**Kick-off memo: T-slot nut, M8 for 10 mm slots**

Small machine shops and fixture builders need a movable anchor in their machine tables, so that an M8 clamping stud can pull down a vise, a fixture or a strap clamp. We will make a T-slot nut for them, 100,000 a year. Buyers order by DIN 508, so the outside sizes must follow that standard.

**What it fits**
- Slots to DIN 650, size 10, in grey iron tables, open at one end: throat 10 mm; chamber 16 to 18 mm wide and 7 to 8 mm high; floor 17 to 21 mm below the table's surface. The lower edges of the lips are broken by 0.3 mm.
- M8 x 1.25 studs, screwed in by hand.

**What it must do**
- Slide to its place under a finger's push, and not turn with the stud.
- Carry a working pull of 10 kN, clamped and released daily. The fitter tightens to about 16 N·m.
- Survive a test pull of 29 kN in a steel test slot, with the thread still usable.
- Live indoors among chips, oil and coolant mist, and show no rust after a year if kept oiled.

**Cost**

Factory cost is to stay under 1 dollar each. At that price, handling counts as much as cutting.

**Who makes it**

A general machining shop. Machines are loaded by hand. The saw cannot cut profiled stock into lengths shorter than four times the stock's width.

## Design

**What the slot and the stud leave open**

DIN 508 sets the outline: a neck that rides in the throat and a wider base that catches under the lips. For this size the neck is 10 mm less 0.3 to 0.5, and the base is 15 mm square and 6 mm high, each +0/-0.5. My choices are where to sit inside those bands, the steel, the edges, the hole and the way of making it.

Two loads matter. In use the stud pulls 10 kN. In the test it pulls 29 kN, or about 800 MPa on the 36.6 mm² stress area of an M8 thread. The test decides the steel. The working load decides how the table's lips are treated.

**Play that slides but does not turn**

I put the neck at 9.6 mm, mid-band, which leaves 0.2 mm a side in the throat. The base is 14.8 mm wide, so it has 0.6 mm a side in the narrowest chamber. At 5.7 mm high it has 1.3 mm of free height in the lowest one. A 12 g nut with that play moves under a fingertip.

The neck runs the full 14.7 mm length. With 0.4 mm of total play it turns only about 1.6 degrees (0.4 / 14.7) before its corners meet the throat walls. Even if the whole 16 N·m reached the nut, the couple on those corners would be 16 / 0.0147, about 1.1 kN.

The neck stands 6.3 mm above the shoulders. The thinnest lip the slot sizes allow is 17 - 8 = 9 mm, so the drawn-up nut stays at least 2.7 mm below the table and work can lie flat over it.

**One block, threaded directly**

A soft body with a hard threaded insert would confine the good steel to the thread. There is no room for it: an 8 mm thread in a 9.6 mm neck leaves a wall of only 0.8 mm a side. The shoulders need strong steel as well. So the nut is one piece.

The thread runs right through. The alternative is to stop it short of the sole, so that a stud cannot reach the slot's floor. That would take thread away and leave the tap a blind end. A through hole lets chips fall out and gives about 11.5 mm of full thread. Of that, 5.6 mm lies in the base, where the wall at the sides is 3.4 mm above the chamfers. The price is that a stud screwed too far can jack against the floor.

**Where 29 kN goes**

- Shoulders: outside the lip's edge break and inside the base's 0.5 mm edge radius, 1.6 mm of flat bears on each side. That is 2 x 1.6 x 14.7 = 47 mm², so about 620 MPa in the test and 210 MPa in use. With the neck pushed against one wall, the narrower side has 1.4 mm and sees 5,000 / (1.4 x 14.7), about 240 MPa in use.
- Wings: shear is 29,000 / (2 x 5.7 x 14.7) = 170 MPa in the test.
- Middle of the block: the hole leaves 14.7 - 8 = 6.7 mm of length, 12 mm high. Half the pull on a lever of about 3.8 mm, from thread to shoulder, gives 14,500 x 3.8 / (6.7 x 12² / 6), about 340 MPa.

Plain structural steel with a yield of 235 MPa would yield in the middle and at the shoulders. I choose C45, quenched and tempered to 26 to 36 HRC, which is about 860 MPa tensile strength and 600 MPa yield at the soft end. It is a cheap steel, and sections this small harden well in oil. An alloy steel would add cost for depth of hardening that the nut does not need.

**Edges for the die, the chips and the lips**

The section has a radius at every corner, as a drawing die needs: 0.8 mm on the neck's top edges, 0.5 mm on the shoulders' outer edges, 0.3 mm at the neck's roots and 1 mm where the bottom chamfers blend. The root radius also softens the notch where wing meets neck, and it tucks into the 0.3 mm edge break of the lips. The 1.6 mm chamfers along the sole leave room for chips in the corners of the chamber.

The top countersink is 8.8 mm across at 90 degrees and leads the stud into the first turn. It runs slightly into the neck's rounded edges, as the flat there is only 8 mm wide. The sole has a countersink of 8.2 mm, just enough to keep the thread's burr off the sliding face.

**Drawn bar, handled four nuts at a time**

Milling the two steps from flat bar would cut away about 33 of 178 mm², on every nut. The yearly need is about 1.7 km of bar, enough to pay for a drawing die. So the T section is bought as cold-drawn bar, ordered at 12 mm +0/-0.2 high, and the long faces need no machining.

Single blanks would mean 100,000 loadings at each machine, and the saw cannot cut them anyway: four widths is 59.2 mm. A stick for four nuts solves both problems. Its length is 4 x 14.7 + 3 x 2.5 + 0.5 = 66.8 mm, where 2.5 mm is the parting blade and 0.5 mm is for facing one end. That makes 25,000 sticks a year, each loaded once on the mill and once on the lathe.

The steps are:
1. Saw the stick.
2. On the mill, in one clamping on the bar's parallel flanks, drill four holes at 6.8 mm and countersink the tops. Countersink the soles from above with a small dovetail cutter passed through the hole, then tap.
3. On the lathe, hold the stick in soft jaws against a stop, face its free end and part it with three cuts. Between neighbouring holes there is 9.2 mm of steel, so each nut keeps 3.35 mm beyond its thread.
4. Tumble off the burrs.
5. Harden and temper, now that the threads have been cut in soft steel.
6. Blacken and oil.

Zinc plating would resist rust better, but a usual 8 µm layer takes about 32 µm off the thread's pitch diameter, much of the margin that a standard tap leaves. Black oxide is about 2 µm thick, so a standard 6H thread still gauges.

**Nothing to assemble here**

No parts are bought besides the bar. Stud, washer and clamp are the user's. At the machine the fitter brushes out the slot, slides the nut in from the open end with its neck up, and screws the stud in to just short of the sole. Then he moves it close to the work, fits the clamp and tightens.

**Check against the brief**

- DIN 508 sizes: met, with neck 9.6 mm, base width 14.8 mm, base height 5.7 mm and length 14.7 mm. The length mates with nothing, but buyers order by the standard, and at 15 mm, the top of the band, parting could leave 15.1 mm. Facing the stick's free end keeps the saw's 0.3 mm out of the nut there. Total height is at its nominal 12 mm, so the bar's tolerance lies wholly on the minus side.
- Slot fit and sliding: met, with 0.2 mm a side in the throat and 1.3 mm in height at the tightest slot.
- No turning with the stud: met, about 1.6 degrees.
- M8 stud: met, M8 x 1.25-6H through.
- 10 kN working pull: met for the nut, with about 240 MPa at the worse shoulder and about 120 MPa in the middle of the block, against a yield of about 600 MPa. The iron lips bear the same 240 MPa, and daily clamping on them is to be tested.
- 29 kN test pull: to be tested. The shoulders are the closest point: with the neck against one wall, the narrower one sees 14,500 / (1.4 x 14.7), about 700 MPa. That is above the soft end's yield, so it may dent a little, which the brief allows as long as the thread stays usable. The 0.8 mm neck wall may also spread under the thread.
- No rust in a year: to be tested. The oxide protects only while it holds oil.
- Cost under 1 dollar: not costed. Drawn bar, plain C45 and four nuts per loading serve it.

A stud driven onto the slot's floor can break the table's lips, and the clamped work can then come loose. Before release the thread must get a stop at the sole that holds against the fitter's 16 N·m. This need is missed. At that torque an oiled stud pushes down with about 13 kN. A ledge 2 mm thick would bear it only narrowly, at 13,000 / (π x 6.8 x 2), about 300 MPa in shear against a shear yield of about 350 MPa. But the tap's lead takes another 2 mm, which leaves only 1.7 mm of full thread in the base, and the test pull would hang almost wholly on the thin neck. Pinching the last turn with a punch spares the thread, but may give way below 16 N·m. Trials of both, at 16 N·m on the stop and 29 kN on the thread, have to settle the choice. The model has no stop yet.

Weak spots I accept: the thin neck wall needs the hole centred within 0.1 mm; and the parting blade cuts a T section, so it is struck at every turn until it reaches the solid core, and its life is still to be tried.

design.py (build123d, millimetres) builds the pieces and their assembly, and ends with product, the parts list, where each made piece names the folder of its shop programs. Its other words: bodies: what moves as one, the first standing still; order: each copy with the way it comes from, and how far; part_of: the larger machine; yearly: how many are made in a year; spec: the ratings, loads, sizes and flows of such a product.

FILE: design.py
from build123d import *

# Drawn section to DIN 508; it slides in a T-slot 10 to DIN 650
NECK_W = 9.6  # a = 10 -0.3/-0.5
BASE_W = 14.8  # e = 15 +0/-0.5
BASE_H = 5.7  # k = 6 +0/-0.5
HEIGHT = 12
LENGTH = 14.7  # 15 +0/-0.5; parted off, as the saw cuts drawn section no shorter than four widths
FOOT_CHAMFER = 1.6  # clears chips in the corners of the slot
NECK_R = 0.8
SHOULDER_R = 0.5
ROOT_R = 0.3
FOOT_R = 1

# Corners from the sole up: y, z, radius
HALF_SECTION = [
    (BASE_W / 2 - FOOT_CHAMFER, 0, FOOT_R),
    (BASE_W / 2, FOOT_CHAMFER, FOOT_R),
    (BASE_W / 2, BASE_H, SHOULDER_R),
    (NECK_W / 2, BASE_H, ROOT_R),
    (NECK_W / 2, HEIGHT, NECK_R),
]
SECTION = HALF_SECTION + [(-y, z, r) for y, z, r in reversed(HALF_SECTION)]

# Thread M8 x 1.25-6H to ISO 261, for the clamping stud
THREAD_D = 8
PITCH = 1.25
SINK_D = 8.8
SOLE_SINK_D = 8.2  # keeps the thread's burr off the sole
SINK_ANGLE = 90

MATERIAL = "steel C45"
PROOF_FORCE = 29000  # newtons, the test force of class 10; the stud pulls about 10 kN in use


def make_t_slot_nut():
    with BuildPart() as nut:
        # Inverted T, with all long edges rounded
        with BuildSketch(Plane.YZ):
            with BuildLine():
                FilletPolyline([(y, z) for y, z, _ in SECTION], radius=[r for _, _, r in SECTION], close=True)
            make_face()
        extrude(amount=LENGTH / 2, both=True)

        # Tapped hole with a lead-in for the stud
        with Locations(Plane.XY.offset(HEIGHT)):
            CounterSinkHole(THREAD_D / 2, SINK_D / 2, counter_sink_angle=SINK_ANGLE)

        # The thread runs through to a countersink in the sole
        with Locations(-Plane.XY):
            CounterSinkHole(THREAD_D / 2, SOLE_SINK_D / 2, counter_sink_angle=SINK_ANGLE)
    return nut.part


if __name__ == "__main__":
    assembly = Compound(children=[
        Location((0, 0, 0)) * make_t_slot_nut(),  # T-slot nut-1
    ])

product = {
    "name": "T-slot nut DIN 508, M8 x 10",
    "yearly": 100000,
    "part_of": "machine table with T-slots",
    "pieces": {
        "T-slot nut": {
            "folder": "t_slot_nut", "material": MATERIAL, "finish": "blackened steel",
            "threads": [{"male": False, "d": THREAD_D, "pitch": PITCH, "from": [0, 0, HEIGHT], "to": [0, 0, 0]}],
        },
    },
    "bodies": {"nut": ["T-slot nut-1"]},
    "order": [{"put": ["T-slot nut-1"]}],
    "spec": {
        "size": [LENGTH, BASE_W, HEIGHT],
        "grams": 12,  # with the thread plain at its major diameter
        "mates": [["T-slot nut-1", "T-nut 10"], ["T-slot nut-1", f"M{THREAD_D}"]],
        # The stud pulls on the whole thread and the slot's lips bear on both shoulders; one point
        "loads": [{"on": "T-slot nut-1", "newtons": PROOF_FORCE, "way": [0, 0, 1], "at": [0, 0, HEIGHT / 2]}],
    },
}
